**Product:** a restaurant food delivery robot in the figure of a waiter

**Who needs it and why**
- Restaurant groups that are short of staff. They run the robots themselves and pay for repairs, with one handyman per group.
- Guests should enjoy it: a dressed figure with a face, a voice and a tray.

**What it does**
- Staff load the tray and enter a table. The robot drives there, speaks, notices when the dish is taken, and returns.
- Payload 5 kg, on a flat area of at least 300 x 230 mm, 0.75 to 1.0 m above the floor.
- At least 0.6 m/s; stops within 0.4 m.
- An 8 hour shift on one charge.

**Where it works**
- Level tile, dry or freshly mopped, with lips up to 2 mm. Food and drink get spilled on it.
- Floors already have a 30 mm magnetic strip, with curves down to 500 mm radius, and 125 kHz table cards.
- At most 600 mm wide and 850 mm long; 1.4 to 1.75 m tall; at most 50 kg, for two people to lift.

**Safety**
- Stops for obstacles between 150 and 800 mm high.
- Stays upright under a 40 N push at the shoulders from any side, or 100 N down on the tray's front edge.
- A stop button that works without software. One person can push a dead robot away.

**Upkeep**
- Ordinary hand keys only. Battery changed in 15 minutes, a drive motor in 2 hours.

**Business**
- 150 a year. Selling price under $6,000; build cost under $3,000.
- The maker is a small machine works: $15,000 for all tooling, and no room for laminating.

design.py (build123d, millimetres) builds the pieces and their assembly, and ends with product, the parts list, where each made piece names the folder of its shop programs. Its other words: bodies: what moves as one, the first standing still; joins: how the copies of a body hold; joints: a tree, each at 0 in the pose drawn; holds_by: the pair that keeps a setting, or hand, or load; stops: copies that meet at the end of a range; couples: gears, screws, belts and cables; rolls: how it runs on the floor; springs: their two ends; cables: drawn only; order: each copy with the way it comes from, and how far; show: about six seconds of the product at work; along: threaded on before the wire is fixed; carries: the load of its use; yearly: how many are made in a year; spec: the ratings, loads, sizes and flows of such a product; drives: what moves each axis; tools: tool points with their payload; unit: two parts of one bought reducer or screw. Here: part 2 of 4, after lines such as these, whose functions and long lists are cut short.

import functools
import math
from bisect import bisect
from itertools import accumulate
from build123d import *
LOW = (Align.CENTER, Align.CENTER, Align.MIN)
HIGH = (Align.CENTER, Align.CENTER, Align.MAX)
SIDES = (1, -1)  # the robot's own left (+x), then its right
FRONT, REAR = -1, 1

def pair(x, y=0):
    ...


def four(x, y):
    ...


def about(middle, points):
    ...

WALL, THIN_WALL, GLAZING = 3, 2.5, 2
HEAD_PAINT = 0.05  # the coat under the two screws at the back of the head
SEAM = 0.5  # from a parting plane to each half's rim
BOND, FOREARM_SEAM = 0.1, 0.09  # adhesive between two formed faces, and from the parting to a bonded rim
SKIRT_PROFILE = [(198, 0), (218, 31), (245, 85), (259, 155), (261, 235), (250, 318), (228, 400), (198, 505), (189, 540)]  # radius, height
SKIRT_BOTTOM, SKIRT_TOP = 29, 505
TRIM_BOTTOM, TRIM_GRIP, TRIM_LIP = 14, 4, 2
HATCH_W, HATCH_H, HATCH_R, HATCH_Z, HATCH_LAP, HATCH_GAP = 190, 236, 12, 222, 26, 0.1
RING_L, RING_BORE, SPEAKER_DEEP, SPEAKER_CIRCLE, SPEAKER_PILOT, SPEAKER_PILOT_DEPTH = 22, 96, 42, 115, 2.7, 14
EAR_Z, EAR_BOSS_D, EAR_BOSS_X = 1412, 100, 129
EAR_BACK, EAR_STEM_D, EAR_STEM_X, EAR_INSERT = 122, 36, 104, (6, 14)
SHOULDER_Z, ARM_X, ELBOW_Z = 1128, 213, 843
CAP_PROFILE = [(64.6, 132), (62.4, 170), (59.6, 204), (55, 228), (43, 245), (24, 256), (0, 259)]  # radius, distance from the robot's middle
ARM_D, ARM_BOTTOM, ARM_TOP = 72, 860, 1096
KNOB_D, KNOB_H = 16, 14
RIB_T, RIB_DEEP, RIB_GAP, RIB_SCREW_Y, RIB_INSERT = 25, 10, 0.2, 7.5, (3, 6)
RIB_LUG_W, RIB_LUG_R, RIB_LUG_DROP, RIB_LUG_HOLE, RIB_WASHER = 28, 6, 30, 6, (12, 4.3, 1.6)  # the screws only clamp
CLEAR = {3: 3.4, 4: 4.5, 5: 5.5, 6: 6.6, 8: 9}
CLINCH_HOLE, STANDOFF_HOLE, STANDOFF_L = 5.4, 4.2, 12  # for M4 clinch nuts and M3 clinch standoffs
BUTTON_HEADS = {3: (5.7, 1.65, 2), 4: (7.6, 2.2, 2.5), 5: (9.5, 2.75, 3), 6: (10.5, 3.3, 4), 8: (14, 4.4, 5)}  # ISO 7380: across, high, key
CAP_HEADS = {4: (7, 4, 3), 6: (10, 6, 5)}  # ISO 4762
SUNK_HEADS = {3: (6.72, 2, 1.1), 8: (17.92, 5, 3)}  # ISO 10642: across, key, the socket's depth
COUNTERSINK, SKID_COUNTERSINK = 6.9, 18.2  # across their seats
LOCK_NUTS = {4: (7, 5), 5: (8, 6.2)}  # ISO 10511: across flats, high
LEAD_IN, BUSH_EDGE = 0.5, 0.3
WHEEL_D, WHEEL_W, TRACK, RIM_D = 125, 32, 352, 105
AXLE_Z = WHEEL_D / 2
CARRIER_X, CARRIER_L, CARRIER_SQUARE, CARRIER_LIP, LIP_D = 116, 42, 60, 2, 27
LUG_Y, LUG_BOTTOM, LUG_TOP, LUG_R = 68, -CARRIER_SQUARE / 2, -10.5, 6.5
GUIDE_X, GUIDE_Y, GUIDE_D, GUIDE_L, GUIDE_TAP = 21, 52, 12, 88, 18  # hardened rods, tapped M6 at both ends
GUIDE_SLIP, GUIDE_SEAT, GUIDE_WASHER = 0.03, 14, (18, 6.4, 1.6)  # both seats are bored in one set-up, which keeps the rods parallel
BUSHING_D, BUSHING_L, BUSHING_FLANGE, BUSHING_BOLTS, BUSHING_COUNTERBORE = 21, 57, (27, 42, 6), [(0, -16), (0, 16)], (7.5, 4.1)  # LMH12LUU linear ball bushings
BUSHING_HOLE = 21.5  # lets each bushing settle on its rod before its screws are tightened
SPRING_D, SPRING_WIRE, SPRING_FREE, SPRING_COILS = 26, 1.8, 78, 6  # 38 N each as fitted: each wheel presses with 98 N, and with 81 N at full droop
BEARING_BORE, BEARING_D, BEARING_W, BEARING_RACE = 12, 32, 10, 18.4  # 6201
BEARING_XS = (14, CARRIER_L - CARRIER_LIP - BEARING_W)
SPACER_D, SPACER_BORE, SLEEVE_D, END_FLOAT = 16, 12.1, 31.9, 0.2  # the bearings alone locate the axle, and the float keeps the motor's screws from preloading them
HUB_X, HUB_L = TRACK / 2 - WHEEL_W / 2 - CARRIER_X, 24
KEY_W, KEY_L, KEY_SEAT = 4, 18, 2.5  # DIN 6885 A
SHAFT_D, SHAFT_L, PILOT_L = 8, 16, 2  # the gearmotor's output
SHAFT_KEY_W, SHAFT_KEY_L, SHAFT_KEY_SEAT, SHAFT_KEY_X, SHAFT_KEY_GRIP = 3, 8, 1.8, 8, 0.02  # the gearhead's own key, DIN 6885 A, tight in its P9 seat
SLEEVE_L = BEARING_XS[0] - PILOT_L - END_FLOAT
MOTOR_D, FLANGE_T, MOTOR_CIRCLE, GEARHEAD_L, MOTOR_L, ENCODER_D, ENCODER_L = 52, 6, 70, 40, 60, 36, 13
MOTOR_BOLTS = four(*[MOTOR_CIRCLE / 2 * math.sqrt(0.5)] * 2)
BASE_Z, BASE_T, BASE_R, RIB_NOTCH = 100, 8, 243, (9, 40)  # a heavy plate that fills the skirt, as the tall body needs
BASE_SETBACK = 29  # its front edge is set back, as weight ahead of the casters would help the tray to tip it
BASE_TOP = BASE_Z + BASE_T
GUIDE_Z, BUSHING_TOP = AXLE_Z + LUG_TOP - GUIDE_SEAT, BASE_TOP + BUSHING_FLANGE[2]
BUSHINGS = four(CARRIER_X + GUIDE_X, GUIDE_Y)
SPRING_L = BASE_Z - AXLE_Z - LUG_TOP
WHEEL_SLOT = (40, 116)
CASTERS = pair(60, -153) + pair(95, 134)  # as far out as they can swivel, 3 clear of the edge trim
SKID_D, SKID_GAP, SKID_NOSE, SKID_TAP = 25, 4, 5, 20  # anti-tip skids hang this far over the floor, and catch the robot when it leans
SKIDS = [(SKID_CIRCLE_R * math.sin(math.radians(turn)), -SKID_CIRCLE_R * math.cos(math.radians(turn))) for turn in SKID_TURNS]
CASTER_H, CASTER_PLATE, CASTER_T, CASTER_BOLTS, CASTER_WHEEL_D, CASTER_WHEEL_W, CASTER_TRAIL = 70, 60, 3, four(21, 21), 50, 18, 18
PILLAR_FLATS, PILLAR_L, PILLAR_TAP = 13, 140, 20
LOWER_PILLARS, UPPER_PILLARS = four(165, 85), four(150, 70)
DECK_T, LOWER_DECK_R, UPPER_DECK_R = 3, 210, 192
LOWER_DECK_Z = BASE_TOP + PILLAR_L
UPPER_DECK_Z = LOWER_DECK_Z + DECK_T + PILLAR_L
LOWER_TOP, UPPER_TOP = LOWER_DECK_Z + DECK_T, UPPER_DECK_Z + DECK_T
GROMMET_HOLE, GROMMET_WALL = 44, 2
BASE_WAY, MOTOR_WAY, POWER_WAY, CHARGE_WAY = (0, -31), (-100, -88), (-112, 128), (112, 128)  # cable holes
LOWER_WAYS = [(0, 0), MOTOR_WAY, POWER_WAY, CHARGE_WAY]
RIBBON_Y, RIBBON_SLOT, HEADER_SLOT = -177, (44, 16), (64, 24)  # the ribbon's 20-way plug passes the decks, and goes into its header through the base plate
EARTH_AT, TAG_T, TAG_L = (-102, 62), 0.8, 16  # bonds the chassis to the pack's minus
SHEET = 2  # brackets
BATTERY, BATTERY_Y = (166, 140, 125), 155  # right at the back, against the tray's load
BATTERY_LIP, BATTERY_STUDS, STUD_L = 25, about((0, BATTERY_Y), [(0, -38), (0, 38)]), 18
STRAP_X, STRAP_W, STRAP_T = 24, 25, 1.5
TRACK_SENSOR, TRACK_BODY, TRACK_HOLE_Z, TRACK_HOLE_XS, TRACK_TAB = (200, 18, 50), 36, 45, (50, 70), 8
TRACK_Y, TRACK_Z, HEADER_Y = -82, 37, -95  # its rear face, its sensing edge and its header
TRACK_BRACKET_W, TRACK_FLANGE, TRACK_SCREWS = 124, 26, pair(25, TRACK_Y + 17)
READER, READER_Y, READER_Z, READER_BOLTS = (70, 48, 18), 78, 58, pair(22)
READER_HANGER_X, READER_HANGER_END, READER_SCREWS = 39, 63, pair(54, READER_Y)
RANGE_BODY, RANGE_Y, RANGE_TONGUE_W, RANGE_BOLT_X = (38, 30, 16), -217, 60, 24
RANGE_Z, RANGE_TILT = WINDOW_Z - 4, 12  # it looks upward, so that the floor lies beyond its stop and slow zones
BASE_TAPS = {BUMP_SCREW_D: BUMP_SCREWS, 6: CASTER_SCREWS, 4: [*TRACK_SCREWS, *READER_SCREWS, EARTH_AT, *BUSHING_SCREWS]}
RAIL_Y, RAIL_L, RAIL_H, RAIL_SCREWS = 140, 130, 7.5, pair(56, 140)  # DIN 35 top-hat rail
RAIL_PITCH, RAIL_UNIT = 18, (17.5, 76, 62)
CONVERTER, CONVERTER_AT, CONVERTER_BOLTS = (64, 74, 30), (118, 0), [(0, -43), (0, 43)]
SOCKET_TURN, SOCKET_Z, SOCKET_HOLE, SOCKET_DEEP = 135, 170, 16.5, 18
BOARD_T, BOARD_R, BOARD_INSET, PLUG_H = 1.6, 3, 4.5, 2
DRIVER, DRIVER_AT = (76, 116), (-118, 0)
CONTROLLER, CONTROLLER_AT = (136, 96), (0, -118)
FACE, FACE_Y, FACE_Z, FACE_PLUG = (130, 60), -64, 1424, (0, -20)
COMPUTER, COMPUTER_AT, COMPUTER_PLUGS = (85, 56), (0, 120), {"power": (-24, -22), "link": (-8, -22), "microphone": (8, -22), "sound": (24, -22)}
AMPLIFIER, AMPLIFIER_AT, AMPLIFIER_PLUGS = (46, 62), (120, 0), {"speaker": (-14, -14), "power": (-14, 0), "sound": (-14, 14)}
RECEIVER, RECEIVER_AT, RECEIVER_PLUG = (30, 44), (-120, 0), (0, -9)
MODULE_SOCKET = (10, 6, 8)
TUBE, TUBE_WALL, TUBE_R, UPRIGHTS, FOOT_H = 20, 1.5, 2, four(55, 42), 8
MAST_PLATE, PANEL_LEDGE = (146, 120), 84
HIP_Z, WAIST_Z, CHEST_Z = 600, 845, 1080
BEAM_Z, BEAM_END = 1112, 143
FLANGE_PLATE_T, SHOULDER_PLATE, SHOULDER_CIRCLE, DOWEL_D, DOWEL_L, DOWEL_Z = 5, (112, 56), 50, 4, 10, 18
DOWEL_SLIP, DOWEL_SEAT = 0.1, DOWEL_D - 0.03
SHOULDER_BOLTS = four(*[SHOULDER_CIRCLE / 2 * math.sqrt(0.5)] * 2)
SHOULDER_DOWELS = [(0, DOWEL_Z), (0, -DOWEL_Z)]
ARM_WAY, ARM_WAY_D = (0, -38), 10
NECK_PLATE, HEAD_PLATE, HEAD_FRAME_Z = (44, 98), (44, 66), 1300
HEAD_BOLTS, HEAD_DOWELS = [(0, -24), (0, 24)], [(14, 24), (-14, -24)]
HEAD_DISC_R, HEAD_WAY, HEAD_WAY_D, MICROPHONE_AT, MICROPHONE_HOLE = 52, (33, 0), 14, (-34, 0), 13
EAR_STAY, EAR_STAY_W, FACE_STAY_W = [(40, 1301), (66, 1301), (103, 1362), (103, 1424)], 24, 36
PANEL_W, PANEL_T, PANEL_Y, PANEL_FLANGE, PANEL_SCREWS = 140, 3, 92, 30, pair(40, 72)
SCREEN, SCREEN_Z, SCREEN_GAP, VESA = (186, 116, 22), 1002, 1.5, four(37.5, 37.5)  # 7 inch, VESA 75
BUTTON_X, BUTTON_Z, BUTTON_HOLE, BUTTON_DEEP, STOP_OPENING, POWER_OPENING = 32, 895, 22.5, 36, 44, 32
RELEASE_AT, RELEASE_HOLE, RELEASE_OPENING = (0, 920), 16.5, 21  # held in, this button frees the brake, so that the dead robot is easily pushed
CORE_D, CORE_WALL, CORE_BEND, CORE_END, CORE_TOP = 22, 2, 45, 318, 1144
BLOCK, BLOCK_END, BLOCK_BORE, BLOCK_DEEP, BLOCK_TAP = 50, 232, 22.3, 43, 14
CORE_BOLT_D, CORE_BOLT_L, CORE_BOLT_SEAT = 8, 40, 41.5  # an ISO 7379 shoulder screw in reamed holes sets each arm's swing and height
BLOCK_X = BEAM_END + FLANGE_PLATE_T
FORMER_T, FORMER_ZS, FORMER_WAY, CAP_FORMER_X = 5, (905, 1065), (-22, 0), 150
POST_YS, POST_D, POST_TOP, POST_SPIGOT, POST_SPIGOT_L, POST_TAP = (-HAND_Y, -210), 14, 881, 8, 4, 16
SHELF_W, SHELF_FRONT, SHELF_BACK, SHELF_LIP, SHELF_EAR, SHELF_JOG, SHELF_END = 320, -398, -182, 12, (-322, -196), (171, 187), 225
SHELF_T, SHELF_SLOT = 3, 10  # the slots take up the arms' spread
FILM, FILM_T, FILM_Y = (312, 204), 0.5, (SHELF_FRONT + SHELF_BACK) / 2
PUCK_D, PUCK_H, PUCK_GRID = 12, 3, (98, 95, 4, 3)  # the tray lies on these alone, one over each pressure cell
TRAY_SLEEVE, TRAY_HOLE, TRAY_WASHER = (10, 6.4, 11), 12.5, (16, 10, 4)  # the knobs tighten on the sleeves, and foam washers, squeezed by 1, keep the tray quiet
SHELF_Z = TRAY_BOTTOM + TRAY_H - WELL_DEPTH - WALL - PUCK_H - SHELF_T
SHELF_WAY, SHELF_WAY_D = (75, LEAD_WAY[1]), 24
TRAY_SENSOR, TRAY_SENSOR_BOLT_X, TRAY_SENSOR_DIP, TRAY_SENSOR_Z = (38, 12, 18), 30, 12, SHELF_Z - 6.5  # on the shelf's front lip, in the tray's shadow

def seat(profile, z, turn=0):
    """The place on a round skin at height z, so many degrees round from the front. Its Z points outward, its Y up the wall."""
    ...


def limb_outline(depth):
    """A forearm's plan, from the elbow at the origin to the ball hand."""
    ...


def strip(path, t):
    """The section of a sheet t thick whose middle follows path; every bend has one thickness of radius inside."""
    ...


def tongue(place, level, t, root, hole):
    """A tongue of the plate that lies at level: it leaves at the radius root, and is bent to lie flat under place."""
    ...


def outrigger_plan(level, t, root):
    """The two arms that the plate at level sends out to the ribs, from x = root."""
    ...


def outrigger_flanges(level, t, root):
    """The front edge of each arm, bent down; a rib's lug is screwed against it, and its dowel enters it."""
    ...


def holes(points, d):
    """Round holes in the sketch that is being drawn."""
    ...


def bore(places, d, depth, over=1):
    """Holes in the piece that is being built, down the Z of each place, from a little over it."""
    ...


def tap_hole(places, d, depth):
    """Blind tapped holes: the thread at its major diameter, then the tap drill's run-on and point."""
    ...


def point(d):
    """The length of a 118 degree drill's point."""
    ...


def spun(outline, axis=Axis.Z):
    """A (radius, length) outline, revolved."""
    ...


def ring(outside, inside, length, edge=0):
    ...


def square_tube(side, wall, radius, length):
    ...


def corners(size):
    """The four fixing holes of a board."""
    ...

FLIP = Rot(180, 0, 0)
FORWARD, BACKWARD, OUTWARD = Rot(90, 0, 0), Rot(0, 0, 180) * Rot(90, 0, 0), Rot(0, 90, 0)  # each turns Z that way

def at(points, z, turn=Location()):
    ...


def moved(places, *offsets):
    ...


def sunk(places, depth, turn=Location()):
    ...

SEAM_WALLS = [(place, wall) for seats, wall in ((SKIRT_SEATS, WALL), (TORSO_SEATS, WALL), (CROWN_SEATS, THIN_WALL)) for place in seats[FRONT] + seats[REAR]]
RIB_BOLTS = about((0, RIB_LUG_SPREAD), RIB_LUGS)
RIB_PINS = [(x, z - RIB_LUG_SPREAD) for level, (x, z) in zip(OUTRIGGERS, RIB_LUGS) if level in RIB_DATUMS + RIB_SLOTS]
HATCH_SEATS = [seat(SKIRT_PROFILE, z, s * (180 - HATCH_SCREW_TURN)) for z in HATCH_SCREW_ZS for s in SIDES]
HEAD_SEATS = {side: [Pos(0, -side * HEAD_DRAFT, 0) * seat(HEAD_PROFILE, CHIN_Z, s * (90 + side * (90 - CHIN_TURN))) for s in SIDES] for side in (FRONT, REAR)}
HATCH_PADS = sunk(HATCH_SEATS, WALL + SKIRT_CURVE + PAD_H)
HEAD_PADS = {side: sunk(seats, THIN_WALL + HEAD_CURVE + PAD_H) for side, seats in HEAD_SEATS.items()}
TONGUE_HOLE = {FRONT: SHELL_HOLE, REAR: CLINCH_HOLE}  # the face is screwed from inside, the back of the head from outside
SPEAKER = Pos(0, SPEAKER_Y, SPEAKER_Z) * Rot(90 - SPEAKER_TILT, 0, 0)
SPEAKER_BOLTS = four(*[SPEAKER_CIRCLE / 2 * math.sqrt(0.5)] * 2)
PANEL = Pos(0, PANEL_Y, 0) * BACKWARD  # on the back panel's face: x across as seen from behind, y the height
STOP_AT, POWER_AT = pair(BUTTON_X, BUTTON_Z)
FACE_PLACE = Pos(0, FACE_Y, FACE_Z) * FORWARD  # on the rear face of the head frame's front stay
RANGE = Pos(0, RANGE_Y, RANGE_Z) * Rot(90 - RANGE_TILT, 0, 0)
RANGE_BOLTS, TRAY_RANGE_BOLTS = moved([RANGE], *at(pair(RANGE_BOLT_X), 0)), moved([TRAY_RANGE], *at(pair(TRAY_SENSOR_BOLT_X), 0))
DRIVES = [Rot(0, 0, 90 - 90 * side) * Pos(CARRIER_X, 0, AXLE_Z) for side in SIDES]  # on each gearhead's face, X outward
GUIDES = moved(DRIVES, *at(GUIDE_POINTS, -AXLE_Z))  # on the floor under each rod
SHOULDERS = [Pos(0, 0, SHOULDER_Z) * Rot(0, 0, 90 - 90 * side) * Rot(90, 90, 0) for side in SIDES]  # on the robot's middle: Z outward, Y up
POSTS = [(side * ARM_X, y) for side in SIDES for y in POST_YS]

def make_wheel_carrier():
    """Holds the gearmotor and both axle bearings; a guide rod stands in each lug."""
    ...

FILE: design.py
def make_bearing_sleeve():
    """Between the gearhead's pilot and the inner bearing's outer ring."""
    return ring(SLEEVE_D, LIP_D, SLEEVE_L, BUSH_EDGE)


def make_wheel_spring():
    return ring(SPRING_D, SPRING_D - 2 * SPRING_WIRE, SPRING_L)


# ======== Chassis


def make_base_plate():
    with BuildPart() as plate:
        with BuildSketch():
            Circle(BASE_R)
            with Locations((0, BASE_SETBACK)):
                Circle(BASE_R, mode=Mode.INTERSECT)
            with Locations(*pair(BASE_R)):
                RectangleRounded(2 * RIB_NOTCH[0], RIB_NOTCH[1], 3, mode=Mode.SUBTRACT)
            with Locations(*pair(TRACK / 2)):
                RectangleRounded(*WHEEL_SLOT, 6, mode=Mode.SUBTRACT)
            with Locations((0, HEADER_Y)):
                SlotOverall(*HEADER_SLOT, mode=Mode.SUBTRACT)
            with Locations(*about((0, BATTERY_Y), four(STRAP_X, (BATTERY[1] + STRAP_T) / 2))):
                SlotOverall(STRAP_W + BASE_T, BASE_T, mode=Mode.SUBTRACT)
            holes([BASE_WAY], GROMMET_HOLE)
            holes(BUSHINGS, BUSHING_HOLE)
            holes(UPRIGHTS, CLEAR[8])
            holes(LOWER_PILLARS, CLEAR[6])
            holes(BATTERY_STUDS, CLEAR[4])
            for d, points in BASE_TAPS.items():
                holes(points, d)
        extrude(amount=BASE_T)
        with Locations(*at(SKIDS, BASE_T)):
            CounterSinkHole(CLEAR[8] / 2, SKID_COUNTERSINK / 2, counter_sink_angle=90)
    return plate.part


def make_caster_riser():
    """A block of flat bar between a caster and the base plate; the caster's screws pass through it."""
    with BuildPart() as riser:
        with BuildSketch():
            Rectangle(CASTER_PLATE, CASTER_PLATE)
            holes(CASTER_BOLTS, CLEAR[6])
        extrude(amount=BASE_Z - CASTER_H)
    return riser.part


def make_rear_riser():
    """The same block in steel, whose weight behind the axle counters the tray's load."""
    return make_caster_riser()


def make_skid():
    """Its sole is z = 0; the bevel rides up on a sill."""
    with BuildPart() as skid:
        Cylinder(SKID_D / 2, BASE_Z - SKID_GAP, align=LOW)
        chamfer(edges().sort_by(Axis.Z)[0], SKID_NOSE)
        tap_hole([Pos(0, 0, BASE_Z - SKID_GAP)], 8, SKID_TAP)
    return skid.part


def deck_plan(level, radius, pillars, ways, boards):
    arms = outrigger_plan(level, DECK_T, radius)
    with BuildSketch() as plan:
        Circle(radius)
        add(arms)
        with Locations(*UPRIGHTS):
            RectangleRounded(TUBE + 5, TUBE + 5, 3, mode=Mode.SUBTRACT)
        with Locations((0, RIBBON_Y)):
            SlotOverall(*RIBBON_SLOT, mode=Mode.SUBTRACT)
        holes(pillars, CLEAR[6])
        holes(ways, GROMMET_HOLE)
        holes([hole for size, middle in boards for hole in about(middle, corners(size))], STANDOFF_HOLE)
    return plan.sketch


def make_lower_deck():
    plan = deck_plan(LOWER_DECK_Z, LOWER_DECK_R, LOWER_PILLARS + UPPER_PILLARS, LOWER_WAYS, [(DRIVER, DRIVER_AT)])
    flanges = outrigger_flanges(LOWER_DECK_Z, DECK_T, LOWER_DECK_R)
    level, top = LOWER_DECK_Z + DECK_T / 2, (RANGE * Pos(0, RANGE_BODY[1] / 2, -DECK_T / 2)).position
    stay = strip([(10 - LOWER_DECK_R, level), (top.Y - (top.Z - level) * math.tan(math.radians(RANGE_TILT)), level), (top.Y, top.Z)], DECK_T)
    with BuildPart() as deck:
        with BuildSketch(Plane.XY.offset(LOWER_DECK_Z)):
            add(plan)
            holes(RAIL_SCREWS + about(CONVERTER_AT, CONVERTER_BOLTS), CLINCH_HOLE)
        extrude(amount=DECK_T)
        add(flanges)
        with BuildSketch(Plane.YZ):  # carries the range sensor
            add(stay)
        extrude(amount=RANGE_TONGUE_W / 2, both=True)
        bore(RANGE_BOLTS, 3, DECK_T)
    return deck.part


def make_upper_deck():
    plan = deck_plan(UPPER_DECK_Z, UPPER_DECK_R, UPPER_PILLARS, [(0, 0)], [(CONTROLLER, CONTROLLER_AT), (COMPUTER, COMPUTER_AT), (AMPLIFIER, AMPLIFIER_AT), (RECEIVER, RECEIVER_AT)])
    flanges = outrigger_flanges(UPPER_DECK_Z, DECK_T, UPPER_DECK_R)
    with BuildPart() as deck:
        with BuildSketch(Plane.XY.offset(UPPER_DECK_Z)):
            add(plan)
        extrude(amount=DECK_T)
        add(flanges)
    return deck.part


def make_battery_tray():
    x = BATTERY[0] / 2 + 1.5 * SHEET
    section = strip([(-x, BATTERY_LIP), (-x, SHEET / 2), (x, SHEET / 2), (x, BATTERY_LIP)], SHEET)
    with BuildPart() as tray:
        with BuildSketch(Plane.XZ):
            add(section)
        extrude(amount=BATTERY[1] / 2 - 1, both=True)
        bore(at(about((0, -BATTERY_Y), BATTERY_STUDS), SHEET), 4, SHEET)  # for clinch studs
    return tray.part


def make_track_bracket():
    """Aluminium, so as not to bend the strip's field. Its slots set the sensor's height."""
    y, z, bolts = TRACK_Y + SHEET / 2, BASE_Z - SHEET / 2, TRACK_Z + TRACK_HOLE_Z
    section = strip([(y, bolts - 16), (y, z), (TRACK_Y + TRACK_FLANGE, z)], SHEET)
    with BuildPart() as bracket:
        with BuildSketch(Plane.YZ):
            add(section)
        extrude(amount=TRACK_BRACKET_W / 2, both=True)
        with BuildSketch(Plane.XZ.offset(-TRACK_Y)):
            with Locations(*pair(TRACK_HOLE_XS[0], bolts - 3)):
                SlotCenterToCenter(10, CLEAR[5], rotation=90)
        extrude(amount=-SHEET, mode=Mode.SUBTRACT)
        bore(at(TRACK_SCREWS, BASE_Z), CLEAR[4], SHEET)
    return bracket.part


def make_reader_hanger():
    x, top, low = READER_HANGER_X, BASE_Z - SHEET / 2, READER_Z + SHEET / 2
    section = strip([(-READER_HANGER_END, top), (-x, top), (-x, low), (x, low), (x, top), (READER_HANGER_END, top)], SHEET)
    with BuildPart() as hanger:
        with BuildSketch(Plane.XZ.offset(-READER_Y)):
            add(section)
        extrude(amount=READER[1] / 2, both=True)
        bore(at(READER_SCREWS, BASE_Z) + at(about((0, READER_Y), READER_BOLTS), READER_Z + SHEET), CLEAR[4], SHEET)
    return hanger.part


# ======== Mast


def make_mast_foot():
    with BuildPart() as foot:
        with BuildSketch():
            RectangleRounded(TUBE, TUBE, TUBE_R)
            holes([(0, 0)], 8)
        extrude(amount=FOOT_H)
    return foot.part


def make_upright():
    return square_tube(TUBE, TUBE_WALL, TUBE_R, BEAM_Z - BASE_TOP - FOOT_H)


def make_shoulder_beam():
    return square_tube(TUBE, TUBE_WALL, TUBE_R, 2 * BEAM_END)


def make_neck_post():
    return square_tube(TUBE, TUBE_WALL, TUBE_R, HEAD_FRAME_Z - 2 * FLANGE_PLATE_T - BEAM_Z - TUBE)


def mast_plate(z, carries_panel):
    """Ties the four uprights together, and reaches out to the torso's ribs."""
    wide, front = MAST_PLATE[0], MAST_PLATE[1] / 2
    back = PANEL_LEDGE if carries_panel else front
    arms, flanges = outrigger_plan(z, SHEET, wide / 2), outrigger_flanges(z, SHEET, wide / 2)
    with BuildPart() as plate:
        with BuildSketch(Plane.XY.offset(z)):
            with Locations((0, (back - front) / 2)):
                RectangleRounded(wide, front + back, 8)
            add(arms)
            with Locations(*UPRIGHTS):
                RectangleRounded(TUBE + 0.4, TUBE + 0.4, TUBE_R, mode=Mode.SUBTRACT)
            holes([(0, 0)], GROMMET_HOLE)
            if carries_panel:
                holes(PANEL_SCREWS, CLEAR[4])
        extrude(amount=SHEET)
        add(flanges)
    return plate.part


def make_hip_plate():
    return mast_plate(HIP_Z, False)


def make_waist_plate():
    return mast_plate(WAIST_Z, True)


def make_chest_plate():
    return mast_plate(CHEST_Z, True)


def make_shoulder_plate():
    with BuildPart() as plate:
        with BuildSketch():
            RectangleRounded(*SHOULDER_PLATE, 8)
            holes(SHOULDER_BOLTS, CLEAR[6])
            holes(SHOULDER_DOWELS, DOWEL_D + DOWEL_SLIP)
        extrude(amount=FLANGE_PLATE_T)
    return plate.part


def make_neck_plate():
    with BuildPart() as plate:
        with BuildSketch():
            RectangleRounded(*NECK_PLATE, 4)
            holes([(0, 0)], 8)  # vents the post
        extrude(amount=FLANGE_PLATE_T)
    return plate.part


def make_head_plate():
    with BuildPart() as plate:
        with BuildSketch():
            RectangleRounded(*HEAD_PLATE, 6)
            holes(HEAD_BOLTS, 5)
            holes(HEAD_DOWELS, DOWEL_SEAT)
        extrude(amount=FLANGE_PLATE_T)
    return plate.part


def make_head_frame():
    """A disc with a stay to each ear, one to the face board, and four tongues to the chin and nape."""
    tongues = [tongue(pad, HEAD_FRAME_Z, SHEET, HEAD_DISC_R - 10, TONGUE_HOLE[side]) for side in (FRONT, REAR) for pad in HEAD_PADS[side]]
    ear_stays = [strip([(side * x, z) for x, z in EAR_STAY], SHEET) for side in SIDES]
    level, upright = HEAD_FRAME_Z + SHEET / 2, FACE_Y - SHEET / 2
    face_stay = strip([(10 - HEAD_DISC_R, level), (upright, level), (upright, FACE_Z)], SHEET)
    with BuildPart() as frame:
        with BuildSketch(Plane.XY.offset(HEAD_FRAME_Z)):
            Circle(HEAD_DISC_R)
        extrude(amount=SHEET)
        add(tongues)
        with BuildSketch(Plane.XZ):
            add(ear_stays)
        extrude(amount=EAR_STAY_W / 2, both=True)
        with BuildSketch(Plane.YZ):
            add(face_stay)
        extrude(amount=FACE_STAY_W / 2, both=True)
        with BuildSketch(Plane(FACE_PLACE)):
            RectangleRounded(FACE[0] + 6, FACE[1] + 6, 6)
            holes(corners(FACE), STANDOFF_HOLE)
        extrude(amount=SHEET)
        bore([Pos(side * EAR_STEM_X, 0, EAR_Z) * Rot(0, side * 90, 0) for side in SIDES], CLEAR[5], SHEET)
        for points, d in ((HEAD_BOLTS, CLEAR[5]), (HEAD_DOWELS, DOWEL_D + 0.2), ([HEAD_WAY], HEAD_WAY_D), ([MICROPHONE_AT], MICROPHONE_HOLE)):
            bore(at(points, HEAD_FRAME_Z + SHEET), d, SHEET)
    return frame.part


def make_back_panel():
    y, low, top = PANEL_Y - PANEL_T / 2, WAIST_Z + SHEET + PANEL_T / 2, CHEST_Z - PANEL_T / 2
    section = strip([(PANEL_Y - PANEL_FLANGE, low), (y, low), (y, top), (PANEL_Y - PANEL_FLANGE, top)], PANEL_T)
    with BuildPart() as panel:
        with BuildSketch(Plane.YZ):
            add(section)
        extrude(amount=PANEL_W / 2, both=True)
        for points, d in (([STOP_AT, POWER_AT], BUTTON_HOLE), ([RELEASE_AT], RELEASE_HOLE), (about((0, SCREEN_Z), VESA), CLEAR[4]), ([(0, SCREEN_Z)], 30)):
            bore(moved([PANEL], *at(points, 0)), d, PANEL_T)
        bore(at(PANEL_SCREWS, WAIST_Z + SHEET + PANEL_T) + at(PANEL_SCREWS, CHEST_Z), CLINCH_HOLE, PANEL_T)
    return panel.part


# ======== Arms


def make_arm_core():
    """The origin is the elbow's middle."""
    with BuildPart() as core:
        with BuildLine(Plane.YZ):
            FilletPolyline((0, CORE_TOP - ELBOW_Z), (0, 0), (-CORE_END, 0), radius=CORE_BEND)
        with BuildSketch(Plane.XY.offset(CORE_TOP - ELBOW_Z)):
            Circle(CORE_D / 2)
            Circle(CORE_D / 2 - CORE_WALL, mode=Mode.SUBTRACT)
        sweep()
        bore([Pos(0, CORE_D / 2, SHOULDER_Z - ELBOW_Z) * BACKWARD], CORE_BOLT_D, CORE_D)
        bore(at([(0, y) for y in POST_YS], CORE_D / 2), POST_SPIGOT + 0.2, 2 * CORE_WALL)
    return core.part


def post_outline():
    """Diameter and height, from the spigot to the top; z = 0 is the seat on the core."""
    high = POST_TOP - ELBOW_Z - CORE_D / 2
    return [(POST_SPIGOT - 2 * LEAD_IN, -POST_SPIGOT_L), (POST_SPIGOT, LEAD_IN - POST_SPIGOT_L), (POST_SPIGOT, 0), (POST_D, 0), (POST_D, high - LEAD_IN), (POST_D - 2 * LEAD_IN, high)]


def make_tray_post():
    outline = post_outline()
    blank = spun([(0, outline[0][1]), *((d / 2, z) for d, z in outline), (0, outline[-1][1])])
    with BuildPart() as post:
        add(blank)
        tap_hole([Pos(0, 0, outline[-1][1])], 6, POST_TAP)
    return post.part


def make_shoulder_block():
    """Z runs outward from the shoulder plate, Y up."""
    reach, r = ARM_X - BLOCK_X, CORE_BOLT_D / 2
    bolt_seat = spun([(0, 0), (r, 0), (r, -CORE_BOLT_SEAT), (0, -CORE_BOLT_SEAT - point(CORE_BOLT_D))])
    with BuildPart() as block:
        Box(BLOCK, BLOCK, BLOCK_END - BLOCK_X, align=LOW)
        bore([Pos(0, -BLOCK / 2, reach) * FORWARD], BLOCK_BORE, BLOCK_DEEP, over=0)
        chamfer(edges().filter_by(GeomType.CIRCLE).sort_by(Axis.Y)[0], 2 * LEAD_IN)
        side = Pos(BLOCK / 2, 0, reach) * OUTWARD
        with Locations(side):
            add(bolt_seat, mode=Mode.SUBTRACT)
        bore([side], 6, BLOCK)
        tap_hole(at(SHOULDER_BOLTS, 0, FLIP), 6, BLOCK_TAP)
        bore(at(SHOULDER_DOWELS, 0, FLIP), DOWEL_SEAT, DOWEL_L - 2, over=0)
    return block.part


def make_arm_former():
    """Centres the upper arm on its core."""
    with BuildPart() as former:
        with BuildSketch():
            Circle(ARM_D / 2 - THIN_WALL - 0.2)
            holes([(0, 0)], CORE_D + 0.4)
            holes([FORMER_WAY], ARM_WAY_D)
        extrude(amount=FORMER_T)
    return former.part


def make_forearm_former():
    """Lies round the core in the forearm's parting; both halves lap on its edge."""
    outline = limb_outline(THIN_WALL + 0.25)
    with BuildPart() as former:
        with BuildSketch():
            add(outline)
            RectangleRounded(CORE_D + 0.4, CORE_END + 2, 1, align=(Align.CENTER, Align.MAX), mode=Mode.SUBTRACT)
        extrude(amount=FORMER_T)
    return former.part


def make_cap_former():
    """Centres the shoulder cap on its block."""
    r = -seat(CAP_PROFILE, CAP_FORMER_X + FORMER_T).position.Y - THIN_WALL - 0.1
    with BuildPart() as former:
        with BuildSketch():
            Circle(round(r, 1))
            Rectangle(BLOCK + 3 * BOND, BLOCK + 3 * BOND, mode=Mode.SUBTRACT)
            holes([ARM_WAY], ARM_WAY_D)
        extrude(amount=FORMER_T)
    return former.part


def make_tray_shelf():
    """Links both arms under the tray; its ears rise over the hands."""
    low, high = SHELF_Z + SHELF_T / 2, POST_TOP + SHELF_T / 2
    channel = strip([(SHELF_FRONT, low - SHELF_LIP), (SHELF_FRONT, low), (SHELF_BACK, low), (SHELF_BACK, low - SHELF_LIP)], SHELF_T)
    half = [(SHELF_JOG[0], low), (SHELF_JOG[1], high), (SHELF_END, high)]
    ears = strip([*((-x, z) for x, z in half[::-1]), *half], SHELF_T)
    with BuildPart() as shelf:
        with BuildSketch(Plane.YZ):
            add(channel)
        extrude(amount=SHELF_W / 2, both=True)
        with BuildSketch(Plane.XZ.offset(-SHELF_EAR[0])):
            add(ears)
        extrude(amount=SHELF_EAR[0] - SHELF_EAR[1])
        with BuildSketch(Plane.XY.offset(POST_TOP)):
            with Locations(*POSTS):
                SlotOverall(SHELF_SLOT, CLEAR[6])
        extrude(amount=SHELF_T, mode=Mode.SUBTRACT)
        bore(at([SHELF_WAY], SHELF_Z + SHELF_T), SHELF_WAY_D, SHELF_T)
        bore(TRAY_RANGE_BOLTS, 3, SHELF_T)
    return shelf.part


# ======== Boards, bare


def bare_board(size):
    with BuildPart() as board:
        with BuildSketch():
            RectangleRounded(*size, BOARD_R)
            holes(corners(size), 3.2)
        extrude(amount=BOARD_T)
    return board.part


def make_driver_board():
    return bare_board(DRIVER)


def make_controller_board():
    return bare_board(CONTROLLER)


def make_face_board():
    return bare_board(FACE)


# ======== Bought: standard parts


def socket(z, key, depth):
    """A hexagon socket, down from z, in the piece that is being built."""
    with Locations((0, 0, z)):
        add(extrude(Face(Wire.make_polygon([Vector(key / math.sqrt(3), 0).rotate(Axis.Z, 60 * k) for k in range(6)])), -depth, mode=Mode.PRIVATE), mode=Mode.SUBTRACT)


def shank(d, length):
    return [(d / 2, 0), (d / 2, 0.12 * d - length), (0.38 * d, -length), (0, -length)]


@functools.cache
def make_button_screw(d, length):
    across, high, key = BUTTON_HEADS[d]
    with BuildPart() as screw:
        with BuildSketch(Plane.XZ):
            with BuildLine():
                Polyline((across / 2, 0.15 * high), (across / 2, 0), *shank(d, length), (0, high), (0.62 * key, high))
                RadiusArc((0.62 * key, high), (across / 2, 0.15 * high), 0.55 * across)
            make_face()
        revolve(axis=Axis.Z)
        socket(high, key, 0.6 * high)
    return screw.part

@functools.cache
def make_cap_screw(d, length):
    across, high, key = CAP_HEADS[d]
    blank = spun([(0, high), (0.45 * across, high), (across / 2, 0.9 * high), (across / 2, 0), *shank(d, length)])
    with BuildPart() as screw:
        add(blank)
        socket(high, key, 0.55 * high)
    return screw.part


@functools.cache
def make_pan_screw(d, length, across, high):
    blank = spun([(0, high), (0.29 * across, high), (across / 2, 0.45 * high), (across / 2, 0), *shank(d, length)])
    with BuildPart() as screw:
        add(blank)
        with Locations(*[Pos(0, 0, high) * Rot(0, 0, turn) for turn in (0, 90)]):
            Box(0.5 * across, 0.12 * across, 0.6 * high, align=HIGH, mode=Mode.SUBTRACT)
    return screw.part


@functools.cache
def make_sunk_screw(d, length):
    across, key, deep = SUNK_HEADS[d]
    blank = spun([(0, 0), (across / 2, 0), (d / 2, (d - across) / 2), *shank(d, length)[1:]])
    with BuildPart() as screw:
        add(blank)
        socket(0, key, deep)
    return screw.part


@functools.cache
def make_nut(d, flats, high, collar=0):
    with BuildPart() as nut:
        with BuildSketch():
            RegularPolygon(flats / 2, 6, major_radius=False)
        extrude(amount=high - collar)
        Cylinder(0.47 * flats, high, align=LOW)
        Hole(d / 2)
    return nut.part


def make_lock_nut(d):
    flats, high = LOCK_NUTS[d]
    return make_nut(d, flats, high, 0.26 * high)


@functools.cache
def make_clinch_nut():
    return spun([(2, -0.9), (CLINCH_HOLE / 2, -0.9), (CLINCH_HOLE / 2, 0), (3.95, 0), (3.95, 2), (2, 2)])


@functools.cache
def make_standoff():
    return ring(STANDOFF_HOLE, 3, STANDOFF_L)


def make_stud():
    return spun([(0, 0), (2, 0), (2, STUD_L - 0.5), (1.55, STUD_L), (0, STUD_L)])


@functools.cache
def make_pillar():
    """A hexagon spacer, tapped at both ends."""
    with BuildPart() as pillar:
        with BuildSketch():
            RegularPolygon(PILLAR_FLATS / 2, 6, major_radius=False)
        extrude(amount=PILLAR_L)
        tap_hole([Pos(0, 0, PILLAR_L), FLIP], 6, PILLAR_TAP)
    return pillar.part


@functools.cache
def make_insert(d, length):
    return spun([(d / 2, 0), (d / 2 + 0.5, 0), (d / 2 + 0.5, -length), (d / 2, -length)])


def make_dowel(length):
    r = DOWEL_D / 2
    return spun([(0, 0), (r - 0.4, 0), (r, 0.4), (r, length - 0.4), (r - 0.4, length), (0, length)])


def make_hex_screw(d, length, flats, high):
    """ISO 4017."""
    body = spun([(0, 0), *shank(d, length)])
    with BuildPart() as screw:
        add(body)
        with BuildSketch():
            RegularPolygon(flats / 2, 6, major_radius=False)
        extrude(amount=high)
    return screw.part


def make_core_bolt():
    """ISO 7379; the origin is under the head."""
    r, end = CORE_BOLT_D / 2 - 0.015, CORE_BOLT_L + 11
    blank = spun([(0, 5.5), (6, 5.5), (6.5, 5), (6.5, 0), (r, 0), (r, LEAD_IN - CORE_BOLT_L), (r - LEAD_IN, -CORE_BOLT_L), (3, -CORE_BOLT_L), *shank(6, end)[1:]])
    with BuildPart() as bolt:
        add(blank)
        socket(5.5, 4, 3.3)
    return bolt.part


def make_key(wide, long):
    with BuildPart() as key:
        with BuildSketch():
            SlotOverall(long, wide)
        extrude(amount=wide)
    return key.part


def make_bearing_inner():
    return ring(BEARING_RACE, BEARING_BORE, BEARING_W)


def make_bearing_outer():
    with BuildPart() as outer:
        Cylinder(BEARING_D / 2, BEARING_W, align=LOW)
        chamfer(edges().filter_by(GeomType.CIRCLE), 0.3)
        Hole(BEARING_RACE / 2 + 0.05)
    return outer.part


@functools.cache
def make_grommet(t, hole=GROMMET_HOLE):
    """An edging for a cable hole in sheet t thick."""
    bore_r, hole_r, lip = hole / 2 - GROMMET_WALL, hole / 2, 1.5
    return spun([(bore_r, -lip), (hole_r + 2, -lip), (hole_r + 2, 0), (hole_r, 0), (hole_r, t), (hole_r + 2, t), (hole_r + 2, t + lip), (bore_r, t + lip)])


@functools.cache
def make_slot_grommet(t, long, wide):
    """A push-in edging for a slot that the ribbon passes: a flange above, a bead below."""
    with BuildPart() as grommet:
        for z, high, grow in ((-1.5, 1.5, 1.5), (0, t, 0), (t, 1.5, 3)):
            with BuildSketch(Plane.XY.offset(z)):
                SlotOverall(long + grow, wide + grow)
                SlotOverall(long - 2 * GROMMET_WALL, wide - 2 * GROMMET_WALL, mode=Mode.SUBTRACT)
            extrude(amount=high)
    return grommet.part


def make_edge_trim():
    """Rubber edging with a hanging lip, round half of the skirt's rim."""
    low, high, lip = SKIRT_BOTTOM - 0.15, SKIRT_BOTTOM + TRIM_GRIP, TRIM_LIP
    r0, r1 = (0.1 - seat(SKIRT_PROFILE, z).position.Y for z in (low, high))
    slot = (WALL + 0.2) * math.hypot(1, (r1 - r0) / (high - low))
    with BuildPart() as trim:
        with BuildSketch(Plane.XZ):
            Polygon((r0, low), (r0 - slot, low), (r1 - slot, high), (r1 - slot - lip, high), (r0 - slot - lip, low), (r0 - slot - lip, TRIM_BOTTOM), (r0 - 2, TRIM_BOTTOM), (r0 + lip, low), (r1 + lip, high), (r1, high), align=None)
        revolve(axis=Axis.Z, revolution_arc=180)
        split(bisect_by=Plane.ZX.offset(SEAM))
    return trim.part


def make_knob():
    blank = spun([(0, KNOB_H), (KNOB_D / 2 - 3, KNOB_H), (KNOB_D / 2, KNOB_H - 3), (KNOB_D / 2, 2), (KNOB_D / 2 - 1, 0), *shank(6, 25)])
    with BuildPart() as knob:
        add(blank)
        with PolarLocations(KNOB_D / 2 + 0.5, 12):
            Cylinder(1.1, KNOB_H, align=LOW, mode=Mode.SUBTRACT)
    return knob.part


# ======== Bought: running gear


def make_gearhead():
    """The ring gear's housing, with its flange and pilot."""
    r, pilot = MOTOR_D / 2, BEARING_D / 2 - 0.02
    housing = spun([(SHAFT_D / 2 + 0.02, PILOT_L), (pilot, PILOT_L), (pilot, 0), (r, 0), (r, -GEARHEAD_L), (r - 4, -GEARHEAD_L), (r - 4, -10), (SHAFT_D / 2 + 0.02, -10)], Axis.X)
    with BuildPart() as gearhead:
        add(housing)
        with BuildSketch(Plane.YZ):
            RectangleRounded(CARRIER_SQUARE, CARRIER_SQUARE, 4)
            holes(MOTOR_BOLTS, CLEAR[4])
            holes([(0, 0)], MOTOR_D - 2)
        extrude(amount=-FLANGE_T)
    return gearhead.part


def make_gearhead_shaft():
    """The output, with the planet stages as one drum."""
    drum = spun([(0, SHAFT_L), (SHAFT_D / 2 - 0.5, SHAFT_L), (SHAFT_D / 2 - 0.01, SHAFT_L - 0.5), (SHAFT_D / 2 - 0.01, -10.1), (21.5, -10.1), (21.5, 0.1 - GEARHEAD_L), (5.5, 0.1 - GEARHEAD_L), (5.5, -25), (0, -25)], Axis.X)
    with BuildPart() as shaft:
        add(drum)
        with BuildSketch(Plane.XY.offset(SHAFT_D / 2 - SHAFT_KEY_SEAT)):
            with Locations((SHAFT_KEY_X, 0)):
                SlotOverall(SHAFT_KEY_L, SHAFT_KEY_W - SHAFT_KEY_GRIP)
        extrude(amount=SHAFT_KEY_W, mode=Mode.SUBTRACT)
    return shaft.part


def make_motor_stator():
    r, front, back = MOTOR_D / 2, -GEARHEAD_L, -GEARHEAD_L - MOTOR_L
    can = spun([(3.02, front), (r, front), (r, back + 2), (r - 2, back), (3.02, back), (3.02, back + 6), (17.5, back + 6), (17.5, front - 6), (3.02, front - 6)], Axis.X)
    with BuildPart() as stator:
        add(can)
        with Locations((back + 12, -r, 0)):  # socket
            Box(12, 8, 8)
    return stator.part


def make_motor_rotor():
    """Sun pinion, armature, commutator and code wheel on one shaft."""
    front, back = -GEARHEAD_L, -GEARHEAD_L - MOTOR_L
    return spun([(0, -26), (5, -26), (5, front + 1), (3, front + 1), (3, front - 6.1), (17, front - 6.1), (17, back + 18), (9, back + 18), (9, back + 6.1), (3, back + 6.1),
                 (3, back - 4), (13, back - 4), (13, back - 5), (3, back - 5), (3, back - 9), (0, back - 9)], Axis.X)


def make_encoder():
    r, face = ENCODER_D / 2, -GEARHEAD_L - MOTOR_L
    cup = spun([(r - 3, face), (r, face), (r, face - ENCODER_L), (0, face - ENCODER_L), (0, face - ENCODER_L + 2), (r - 3, face - ENCODER_L + 2)], Axis.X)
    with BuildPart() as encoder:
        add(cup)
        with Locations((face - ENCODER_L / 2, -r - 1, 0)):  # socket
            Box(8, 6, 12)
    return encoder.part


def make_guide_rod():
    with BuildPart() as rod:
        Cylinder((GUIDE_D - GUIDE_SLIP) / 2, GUIDE_L, align=LOW)
        chamfer(edges().filter_by(GeomType.CIRCLE), LEAD_IN)
        tap_hole([Pos(0, 0, GUIDE_L), FLIP], 6, GUIDE_TAP)
    return rod.part


def make_ball_bushing():
    """The origin is under its flange; its body hangs through the base plate and centres the spring."""
    wide, long, thick = BUSHING_FLANGE
    with BuildPart() as bushing:
        with BuildSketch():
            Circle(long / 2)
            Rectangle(wide, long, mode=Mode.INTERSECT)
        extrude(amount=thick)
        Cylinder(BUSHING_D / 2, BUSHING_L - thick, align=HIGH)
        bore([Pos(0, 0, thick)], GUIDE_D, BUSHING_L)
        bore(at(BUSHING_BOLTS, thick), CLEAR[4], thick)
        bore(at(BUSHING_BOLTS, thick), *BUSHING_COUNTERBORE, over=0)
    return bushing.part


def make_wheel_hub():
    r = RIM_D / 2
    body = spun([(BEARING_BORE / 2 + LEAD_IN, 0), (15, 0), (15, 8), (r - 5, 8), (r - 5, 0), (r, 0), (r, WHEEL_W), (r - 5, WHEEL_W), (r - 5, 16), (15, 16), (15, HUB_L), (BEARING_BORE / 2, HUB_L), (BEARING_BORE / 2, LEAD_IN)], Axis.X)
    with BuildPart() as hub:
        add(body)
        with BuildSketch(Plane.YZ):
            with PolarLocations(31, 6):
                Circle(10)
            with Locations((0, 6)):  # keyway
                Rectangle(KEY_W + 0.02, 3.6)
        extrude(amount=WHEEL_W, mode=Mode.SUBTRACT)
    return hub.part


def make_tyre():
    with BuildPart() as tyre:
        with BuildSketch(Plane.YZ):
            Circle(WHEEL_D / 2)
        extrude(amount=WHEEL_W)
        fillet(edges().filter_by(GeomType.CIRCLE), 4)
        bore([Pos(WHEEL_W, 0, 0) * OUTWARD], RIM_D, WHEEL_W)
    return tyre.part


@functools.cache
def make_caster_plate():
    """With its ball race and king pin; the origin is on the floor."""
    under_plate = CASTER_H - CASTER_T
    race = spun([(0, under_plate), (19, under_plate), (19, 61), (6, 61), (6, 55), (9, 55), (9, 53), (0, 53)])
    with BuildPart() as plate:
        add(race)
        with BuildSketch(Plane.XY.offset(under_plate)):
            RectangleRounded(CASTER_PLATE, CASTER_PLATE, 6)
            holes(CASTER_BOLTS, CLEAR[6])
        extrude(amount=CASTER_T)
    return plate.part


@functools.cache
def make_caster_fork():
    hub, inside = (CASTER_TRAIL, CASTER_WHEEL_D / 2), CASTER_WHEEL_W / 2 + 0.3
    with BuildPart() as fork:
        with BuildSketch(Plane.YZ):
            Polygon((-14, 56), (hub[0] - 7, hub[1] - 3), (hub[0], hub[1] - 8), (hub[0] + 8, hub[1] - 2), (14, 56), align=None)
        extrude(amount=inside + 2.5, both=True)
        Box(2 * inside, 80, 120, mode=Mode.SUBTRACT)
        with Locations((0, 0, 55.05)):
            Cylinder(19, 5.9, align=LOW)
        Hole(6.03)
        with Locations((0, *hub)):
            Cylinder(4, 2 * inside + 8, rotation=(0, 90, 0))
    return fork.part


@functools.cache
def make_caster_wheel():
    with BuildPart() as wheel:
        Cylinder(CASTER_WHEEL_D / 2, CASTER_WHEEL_W)
        fillet(edges().filter_by(GeomType.CIRCLE), 4)
        Hole(4.03)
    return wheel.part


# ======== Bought: electrics


def make_battery():
    with BuildPart() as pack:
        Box(*BATTERY, align=LOW)
        fillet(edges(), 3)
        with Locations(*at(pair(BATTERY[0] / 2, POWER_WAY[1] - BATTERY_Y), 80)):  # charge and discharge sockets
            Box(12, 26, 12)
    return pack.part


def make_strap():
    high = BASE_T + SHEET + BATTERY[2]
    with BuildPart() as strap:
        with BuildSketch(Plane.YZ):
            with Locations((0, high / 2)):
                RectangleRounded(BATTERY[1] + 2 * STRAP_T, high + 2 * STRAP_T, 3)
                RectangleRounded(BATTERY[1], high, 3 - STRAP_T, mode=Mode.SUBTRACT)
        extrude(amount=STRAP_W / 2, both=True)
    return strap.part


def make_earth_tag():
    with BuildPart() as tag:
        with BuildSketch():
            Circle(4)
            Rectangle(4, TAG_L, align=(Align.CENTER, Align.MIN))
            holes([(0, 0)], 4.3)
        extrude(amount=TAG_T)
        with Locations(Pos(0, TAG_L, 2.2) * FORWARD):  # crimp barrel
            Cylinder(2, 7, align=LOW)
    return tag.part


def make_track_sensor():
    """The origin is on its rear face, at the sensing edge."""
    long, thick, high = TRACK_SENSOR
    back = (Align.CENTER, Align.MAX, Align.MIN)
    with BuildPart() as sensor:
        Box(long, thick, TRACK_BODY, align=back)
        Box(long, TRACK_TAB, high, align=back)
        with Locations((0, HEADER_Y - TRACK_Y, TRACK_BODY)):  # latching 2 x 10 header
            Box(44, 9, 18, align=LOW)
        bore([place for x in TRACK_HOLE_XS for place in at(pair(x, -TRACK_TAB), TRACK_HOLE_Z, FORWARD)], 5.2, TRACK_TAB)
    return sensor.part


def make_card_reader():
    with BuildPart() as reader:
        Box(*READER, align=HIGH)
        fillet(edges().filter_by(Axis.Z), 4)
        with Locations((0, -READER[1] / 2, -READER[2] / 2)):  # socket
            Box(12, 8, 7)
        bore(at(READER_BOLTS, 0), 4, 9, over=0)
    return reader.part


def make_range_sensor():
    """Sees 120 degrees across and 65 up and down through the window, from 50 ahead of its lenses."""
    with BuildPart() as sensor:
        with BuildSketch():
            SlotOverall(2 * RANGE_BOLT_X + 8, 8)
            holes(pair(RANGE_BOLT_X), 3.2)
        extrude(amount=2)
        Box(*RANGE_BODY, align=LOW)
        with Locations(*at(pair(8), RANGE_BODY[2])):  # emitter and lens
            Cylinder(6, 2, align=LOW)
        with Locations((0, RANGE_BODY[1] / 2, 6)):  # socket
            Box(10, 6, 6)
    return sensor.part


def make_tray_sensor():
    """Its window dips, so that it sees from 10 degrees over the level, just under the tray's rim, to 35 under it; and 120 degrees across."""
    long, high, deep = TRAY_SENSOR
    lean = high / 2 * math.tan(math.radians(TRAY_SENSOR_DIP))
    with BuildPart() as sensor:
        with BuildSketch():
            SlotOverall(2 * TRAY_SENSOR_BOLT_X + 7, 7)
            holes(pair(TRAY_SENSOR_BOLT_X), 3.2)
        extrude(amount=2)
        with BuildSketch(Plane.YZ):
            Polygon((-high / 2, 0), (high / 2, 0), (high / 2, deep + lean), (-high / 2, deep - lean), align=None)
        extrude(amount=long / 2, both=True)
        with Locations((long / 2, 0, deep / 2)):  # socket
            Box(8, 6, 8)
    return sensor.part


def make_rail():
    """EN 60715 top-hat rail, 35 x 7.5."""
    half = [(12.5, 0), (12.5, RAIL_H - 1), (17.5, RAIL_H - 1), (17.5, RAIL_H), (11.5, RAIL_H), (11.5, 1)]
    with BuildPart() as rail:
        with BuildSketch(Plane.YZ):
            Polygon(*half, *((-y, z) for y, z in half[::-1]), align=None)
        extrude(amount=RAIL_L / 2, both=True)
        bore(at(about((0, -RAIL_Y), RAIL_SCREWS), 1), CLEAR[4], 1)
    return rail.part


def rail_unit(handle):
    """A modular case whose two catches snap under the rail's lips; handle is what stands on its nose."""
    wide, long, high = RAIL_UNIT
    catch = [(17.5, RAIL_H - 1), (16.9, RAIL_H - 1), (16.9, RAIL_H - 1.5), (18, 3), (19, 3), (19, 18), (20.5, 18), (20.5, 3)]
    half = [(16, RAIL_H), (16, 18), (17.5, 18), *catch, (long / 2, 3), (long / 2, 46), (22.5, 46), (22.5, high)]
    with BuildPart() as unit:
        with BuildSketch(Plane.YZ):
            Polygon(*half, *((-y, z) for y, z in half[::-1]), align=None)
        extrude(amount=wide / 2, both=True)
        with Locations((0, 0, high)):
            Box(*handle, align=LOW)
        bore(at([(0, -30), (0, 30)], 46), 6, 5, over=0)  # terminal screws
    return unit.part


def make_fuse_holder():
    return rail_unit((14, 30, 5))


def make_charge_fuse():
    return rail_unit((14, 30, 5))


def make_charge_diode():
    return rail_unit((14, 30, 2))


def make_breaker():
    return rail_unit((12, 7, 11))


def make_relay():
    return rail_unit((13, 29, 14))


def make_converter():
    wide, long, high = CONVERTER
    with BuildPart() as converter:
        Box(wide, long, high, align=LOW)
        with GridLocations(8, 1, 7, 1):  # fins
            with Locations((0, 0, high)):
                Box(4, long, 8, align=HIGH, mode=Mode.SUBTRACT)
        with BuildSketch():
            RectangleRounded(wide, long + 24, 4)
            holes(CONVERTER_BOLTS, CLEAR[4])
        extrude(amount=3)
        with Locations(*at([(0, -28), (0, 28)], high - 8)):  # input and output sockets
            Box(52, 9, 14, align=LOW)
    return converter.part


def module(size, sockets, blocks):
    """A bought board with its keyed sockets, and blocks (x, y, long, wide, high) for its tall parts."""
    board = bare_board(size)
    with BuildPart() as unit:
        add(board)
        for x, y, *block in [(*place, *MODULE_SOCKET) for place in sockets] + blocks:
            with Locations((x, y, BOARD_T)):
                Box(*block, align=LOW)
    return unit.part


def make_speech_computer():
    return module(COMPUTER, COMPUTER_PLUGS.values(), [(-8, 4, 24, 24, 12), (30, 6, 20, 16, 13)])


def make_amplifier():
    return module(AMPLIFIER, AMPLIFIER_PLUGS.values(), [(8, 0, 18, 30, 16)])


def make_receiver():
    return module(RECEIVER, [RECEIVER_PLUG], [(0, 5, 14, 16, 3), (0, 17, 4, 4, 40)])


def make_screen():
    with BuildPart() as screen:
        with BuildSketch():
            RectangleRounded(*SCREEN[:2], 6)
        extrude(amount=SCREEN[2])
        chamfer(edges().group_by(Axis.Z)[-1], 2)
        with Locations((0, 0, SCREEN[2])):  # the glass, 155 x 87
            Box(155, 87, 1.5, align=HIGH, mode=Mode.SUBTRACT)
        Box(16, 8, 8, align=HIGH)  # socket
        bore(at(VESA, 0, FLIP), 4, 9, over=0)
    return screen.part


BUTTON_BARREL = [(11, 0), (11, -14), (9, -14), (9, -BUTTON_DEEP), (0, -BUTTON_DEEP)]  # M22 x 1, for a 22 mm panel hole


def make_stop_button():
    return spun([(0, 36), (12, 35), (20, 31), (20, 25), (12, 23), (12, 10), (15, 10), (15, 0), *BUTTON_BARREL])


def make_power_button():
    return spun([(0, 22), (9.5, 22), (9.5, 19), (11, 19), (11, 21), (13, 21), (15, 19), (15, 0), *BUTTON_BARREL])


def make_release_button():
    """M16 x 1, for a 16 mm panel hole."""
    return spun([(0, 21), (6, 21), (6, 19), (7, 19), (7, 21), (8, 21), (9, 20), (9, 0), (8, 0), (8, -12), (6.5, -12), (6.5, -BUTTON_DEEP), (0, -BUTTON_DEEP)])


def make_charge_socket():
    shell = spun([(0, -6), (6.3, -6), (6.3, 3), (9.5, 3), (9.5, 0), (8, 0), (8, -SOCKET_DEEP), (0, -SOCKET_DEEP)])
    with BuildPart() as socket_body:
        add(shell)
        with Locations((0, 0, -6)):  # insulator, with three sleeve contacts sunk in it
            Cylinder(4.75, 7, align=LOW)
            with PolarLocations(3, 3):
                Cylinder(0.75, 7, align=LOW, mode=Mode.SUBTRACT)
        with Locations((0, 6, -6)):  # key
            Box(2, 2, 8, align=LOW)
    return socket_body.part


def make_socket_cap():
    """Pushed over the socket's rim; its tether isn't drawn"""
    return spun([(0, 3), (9.25, 3), (9.25, 0.3), (11.5, 0.3), (11.5, 4), (10.5, 5), (0, 5)])


def make_speaker():
    """Its gasket's face is z = 0."""
    body = spun([(0, -12), (12, -16), (46, -2), (46, 0), (52, 0), (52, -3), (47, -3), (26, -26), (35, -26), (35, -SPEAKER_DEEP), (0, -SPEAKER_DEEP)])
    with BuildPart() as speaker:
        add(body)
        with BuildSketch():
            with PolarLocations(SPEAKER_CIRCLE / 2 - 2, 4, 45):
                SlotOverall(14, 10)
            holes(SPEAKER_BOLTS, 4)
        extrude(amount=-3)
    return speaker.part


def make_microphone():
    """An electret capsule in a rubber mount; it listens down through the gap under the chin."""
    r = MICROPHONE_HOLE / 2
    return spun([(0, -1), (3, -1), (3, -2), (r + 0.5, -2), (r + 0.5, 0), (r, 0), (r, SHEET), (r + 2, SHEET), (r + 2, 8), (0, 8)])


def make_dish_sensor():
    """A film with twelve pressure cells in parallel, each under a rubber puck."""
    with BuildPart() as film:
        with BuildSketch():
            RectangleRounded(*FILM, 6)
        extrude(amount=FILM_T)
        with GridLocations(*PUCK_GRID):
            Cylinder(PUCK_D / 2, PUCK_H, align=LOW)
        with Locations((SHELF_WAY[0], SHELF_WAY[1] - FILM_Y)):  # plug
            Box(8, 8, 5, align=HIGH)
    return film.part


# ======== Where the small parts sit

DRIVER_PLACE, CONTROLLER_PLACE = Pos(*DRIVER_AT, LOWER_DECK_Z), Pos(*CONTROLLER_AT, UPPER_DECK_Z)
COMPUTER_PLACE, AMPLIFIER_PLACE, RECEIVER_PLACE = at([COMPUTER_AT, AMPLIFIER_AT, RECEIVER_AT], UPPER_DECK_Z)
BOARDS = [(DRIVER_PLACE, DRIVER), (CONTROLLER_PLACE, CONTROLLER), (COMPUTER_PLACE, COMPUTER), (AMPLIFIER_PLACE, AMPLIFIER), (RECEIVER_PLACE, RECEIVER), (FACE_PLACE, FACE)]
ON_STANDOFFS = Pos(0, 0, STANDOFF_L)
STANDOFFS = [place * corner for place, size in BOARDS for corner in at(corners(size), 0)]
BOARD_SCREWS = sunk(STANDOFFS, -STANDOFF_L - BOARD_T) + sunk(RANGE_BOLTS + TRAY_RANGE_BOLTS, -2)

BEARINGS = moved(DRIVES, *[Pos(x, 0, 0) * OUTWARD for x in BEARING_XS])
MOTORS = [DRIVES[0], DRIVES[1] * FLIP]  # both with their sockets forward
MOTOR_SCREWS = moved(DRIVES, *[Rot(0, -90, 0) * bolt for bolt in at(MOTOR_BOLTS, FLANGE_T)])
WHEELS = moved(DRIVES, Pos(HUB_X, 0, 0))
AXLE_WASHERS = moved(WHEELS, Pos(HUB_L, 0, 0) * OUTWARD)
GUIDE_WASHERS = sunk(GUIDES, -GUIDE_Z - GUIDE_L)
GUIDE_SCREWS = sunk(GUIDES, -AXLE_Z - LUG_BOTTOM, FLIP) + sunk(GUIDE_WASHERS, -GUIDE_WASHER[2])
CASTER_WHEELS = at(about((0, CASTER_TRAIL), CASTERS), CASTER_WHEEL_D / 2, OUTWARD)

PILLAR_SCREWS = at(LOWER_PILLARS, BASE_Z, FLIP) + at(LOWER_PILLARS, LOWER_TOP) + at(UPPER_PILLARS, LOWER_DECK_Z, FLIP) + at(UPPER_PILLARS, UPPER_TOP)
TRACK_BOLTS = at(pair(TRACK_HOLE_XS[0], TRACK_Y), TRACK_Z + TRACK_HOLE_Z, FORWARD)
CONVERTER_SCREWS = about(CONVERTER_AT, CONVERTER_BOLTS)
PANEL_BOLTS = at(PANEL_SCREWS, WAIST_Z, FLIP) + at(PANEL_SCREWS, CHEST_Z + SHEET)
BRACKET_SCREWS = (at(TRACK_SCREWS + READER_SCREWS, BASE_Z - SHEET, FLIP) + at(about((0, READER_Y), READER_BOLTS), READER_Z + SHEET) + at(RAIL_SCREWS, LOWER_TOP + 1) + at(CONVERTER_SCREWS, LOWER_TOP + 3)
                  + PANEL_BOLTS + moved([PANEL], *at(about((0, SCREEN_Z), VESA), -PANEL_T, FLIP)) + at([EARTH_AT], BASE_TOP + TAG_T))
FUSE_X, RELAY_X, BREAKER_X, DIODE_X, CHARGE_FUSE_X = (RAIL_PITCH * k for k in range(-2, 3))
BUTTONS = moved([PANEL], *at([STOP_AT, POWER_AT, RELEASE_AT], 0))

SEAM_SCREWS = [place * Pos(0, 0, wall - (COUNTERSINK - SUNK_HEADS[3][0]) / 2) for place, wall in SEAM_WALLS]
RIB_WASHERS = [Pos(side * x, -RIB_T / 2, z) * FORWARD for x, z in RIB_BOLTS for side in SIDES]
RIB_DOWELS = [Pos(side * x, -RIB_T / 2, z) * BACKWARD for x, z in RIB_PINS for side in SIDES]
RIB_SCREWS = sunk(RIB_WASHERS, -RIB_WASHER[2])
INSERT_PADS = HEAD_PADS[FRONT] + HATCH_PADS
PADS = INSERT_PADS + HEAD_PADS[REAR]
INNER_SCREWS = sunk(HEAD_PADS[FRONT], SHEET, FLIP)
OUTER_SCREWS = sunk(HEAD_SEATS[REAR], -HEAD_PAINT)
HATCH_SCREWS = sunk(HATCH_SEATS, -WALL - HATCH_GAP)
CLINCH_NUTS = (sunk(RIB_WASHERS[:4], RIB_T + DECK_T, FLIP) + sunk(RIB_WASHERS[4:], RIB_T + SHEET, FLIP) + sunk(HEAD_PADS[REAR], SHEET, FLIP)
               + at(RAIL_SCREWS + CONVERTER_SCREWS, LOWER_DECK_Z, FLIP) + sunk(PANEL_BOLTS, SHEET + PANEL_T, FLIP))

EARS = [Pos(0, 0, EAR_Z) * Rot(0, side * 90, 0) for side in SIDES]
SHOULDER_SCREWS = moved(SHOULDERS, *at(SHOULDER_BOLTS, BEAM_END, FLIP))
CORE_BOLTS = moved(SHOULDERS, Pos(BLOCK / 2, 0, ARM_X) * OUTWARD)
DOWELS = moved(SHOULDERS, *at(SHOULDER_DOWELS, BLOCK_X + DOWEL_L - 4, FLIP)) + at(HEAD_DOWELS, HEAD_FRAME_Z - FLANGE_PLATE_T)
SPEAKER_SCREWS = moved([SPEAKER], *at(SPEAKER_BOLTS, -RING_L - 3, FLIP))
KNOBS = at(pair(ARM_X, POST_YS[0]), POST_TOP + SHELF_T + TRAY_SLEEVE[2])

if __name__ == "__main__":
    assembly = Compound(children=[
        Pos(0, 0, BASE_Z) * make_base_plate(),  # Base plate-1
        *[p * make_wheel_carrier() for p in DRIVES],  # Wheel carrier
        *[p * make_guide_rod() for p in sunk(GUIDES, -GUIDE_Z)],  # Guide rod
        *[p * ring(*GUIDE_WASHER) for p in GUIDE_WASHERS],  # Guide washer
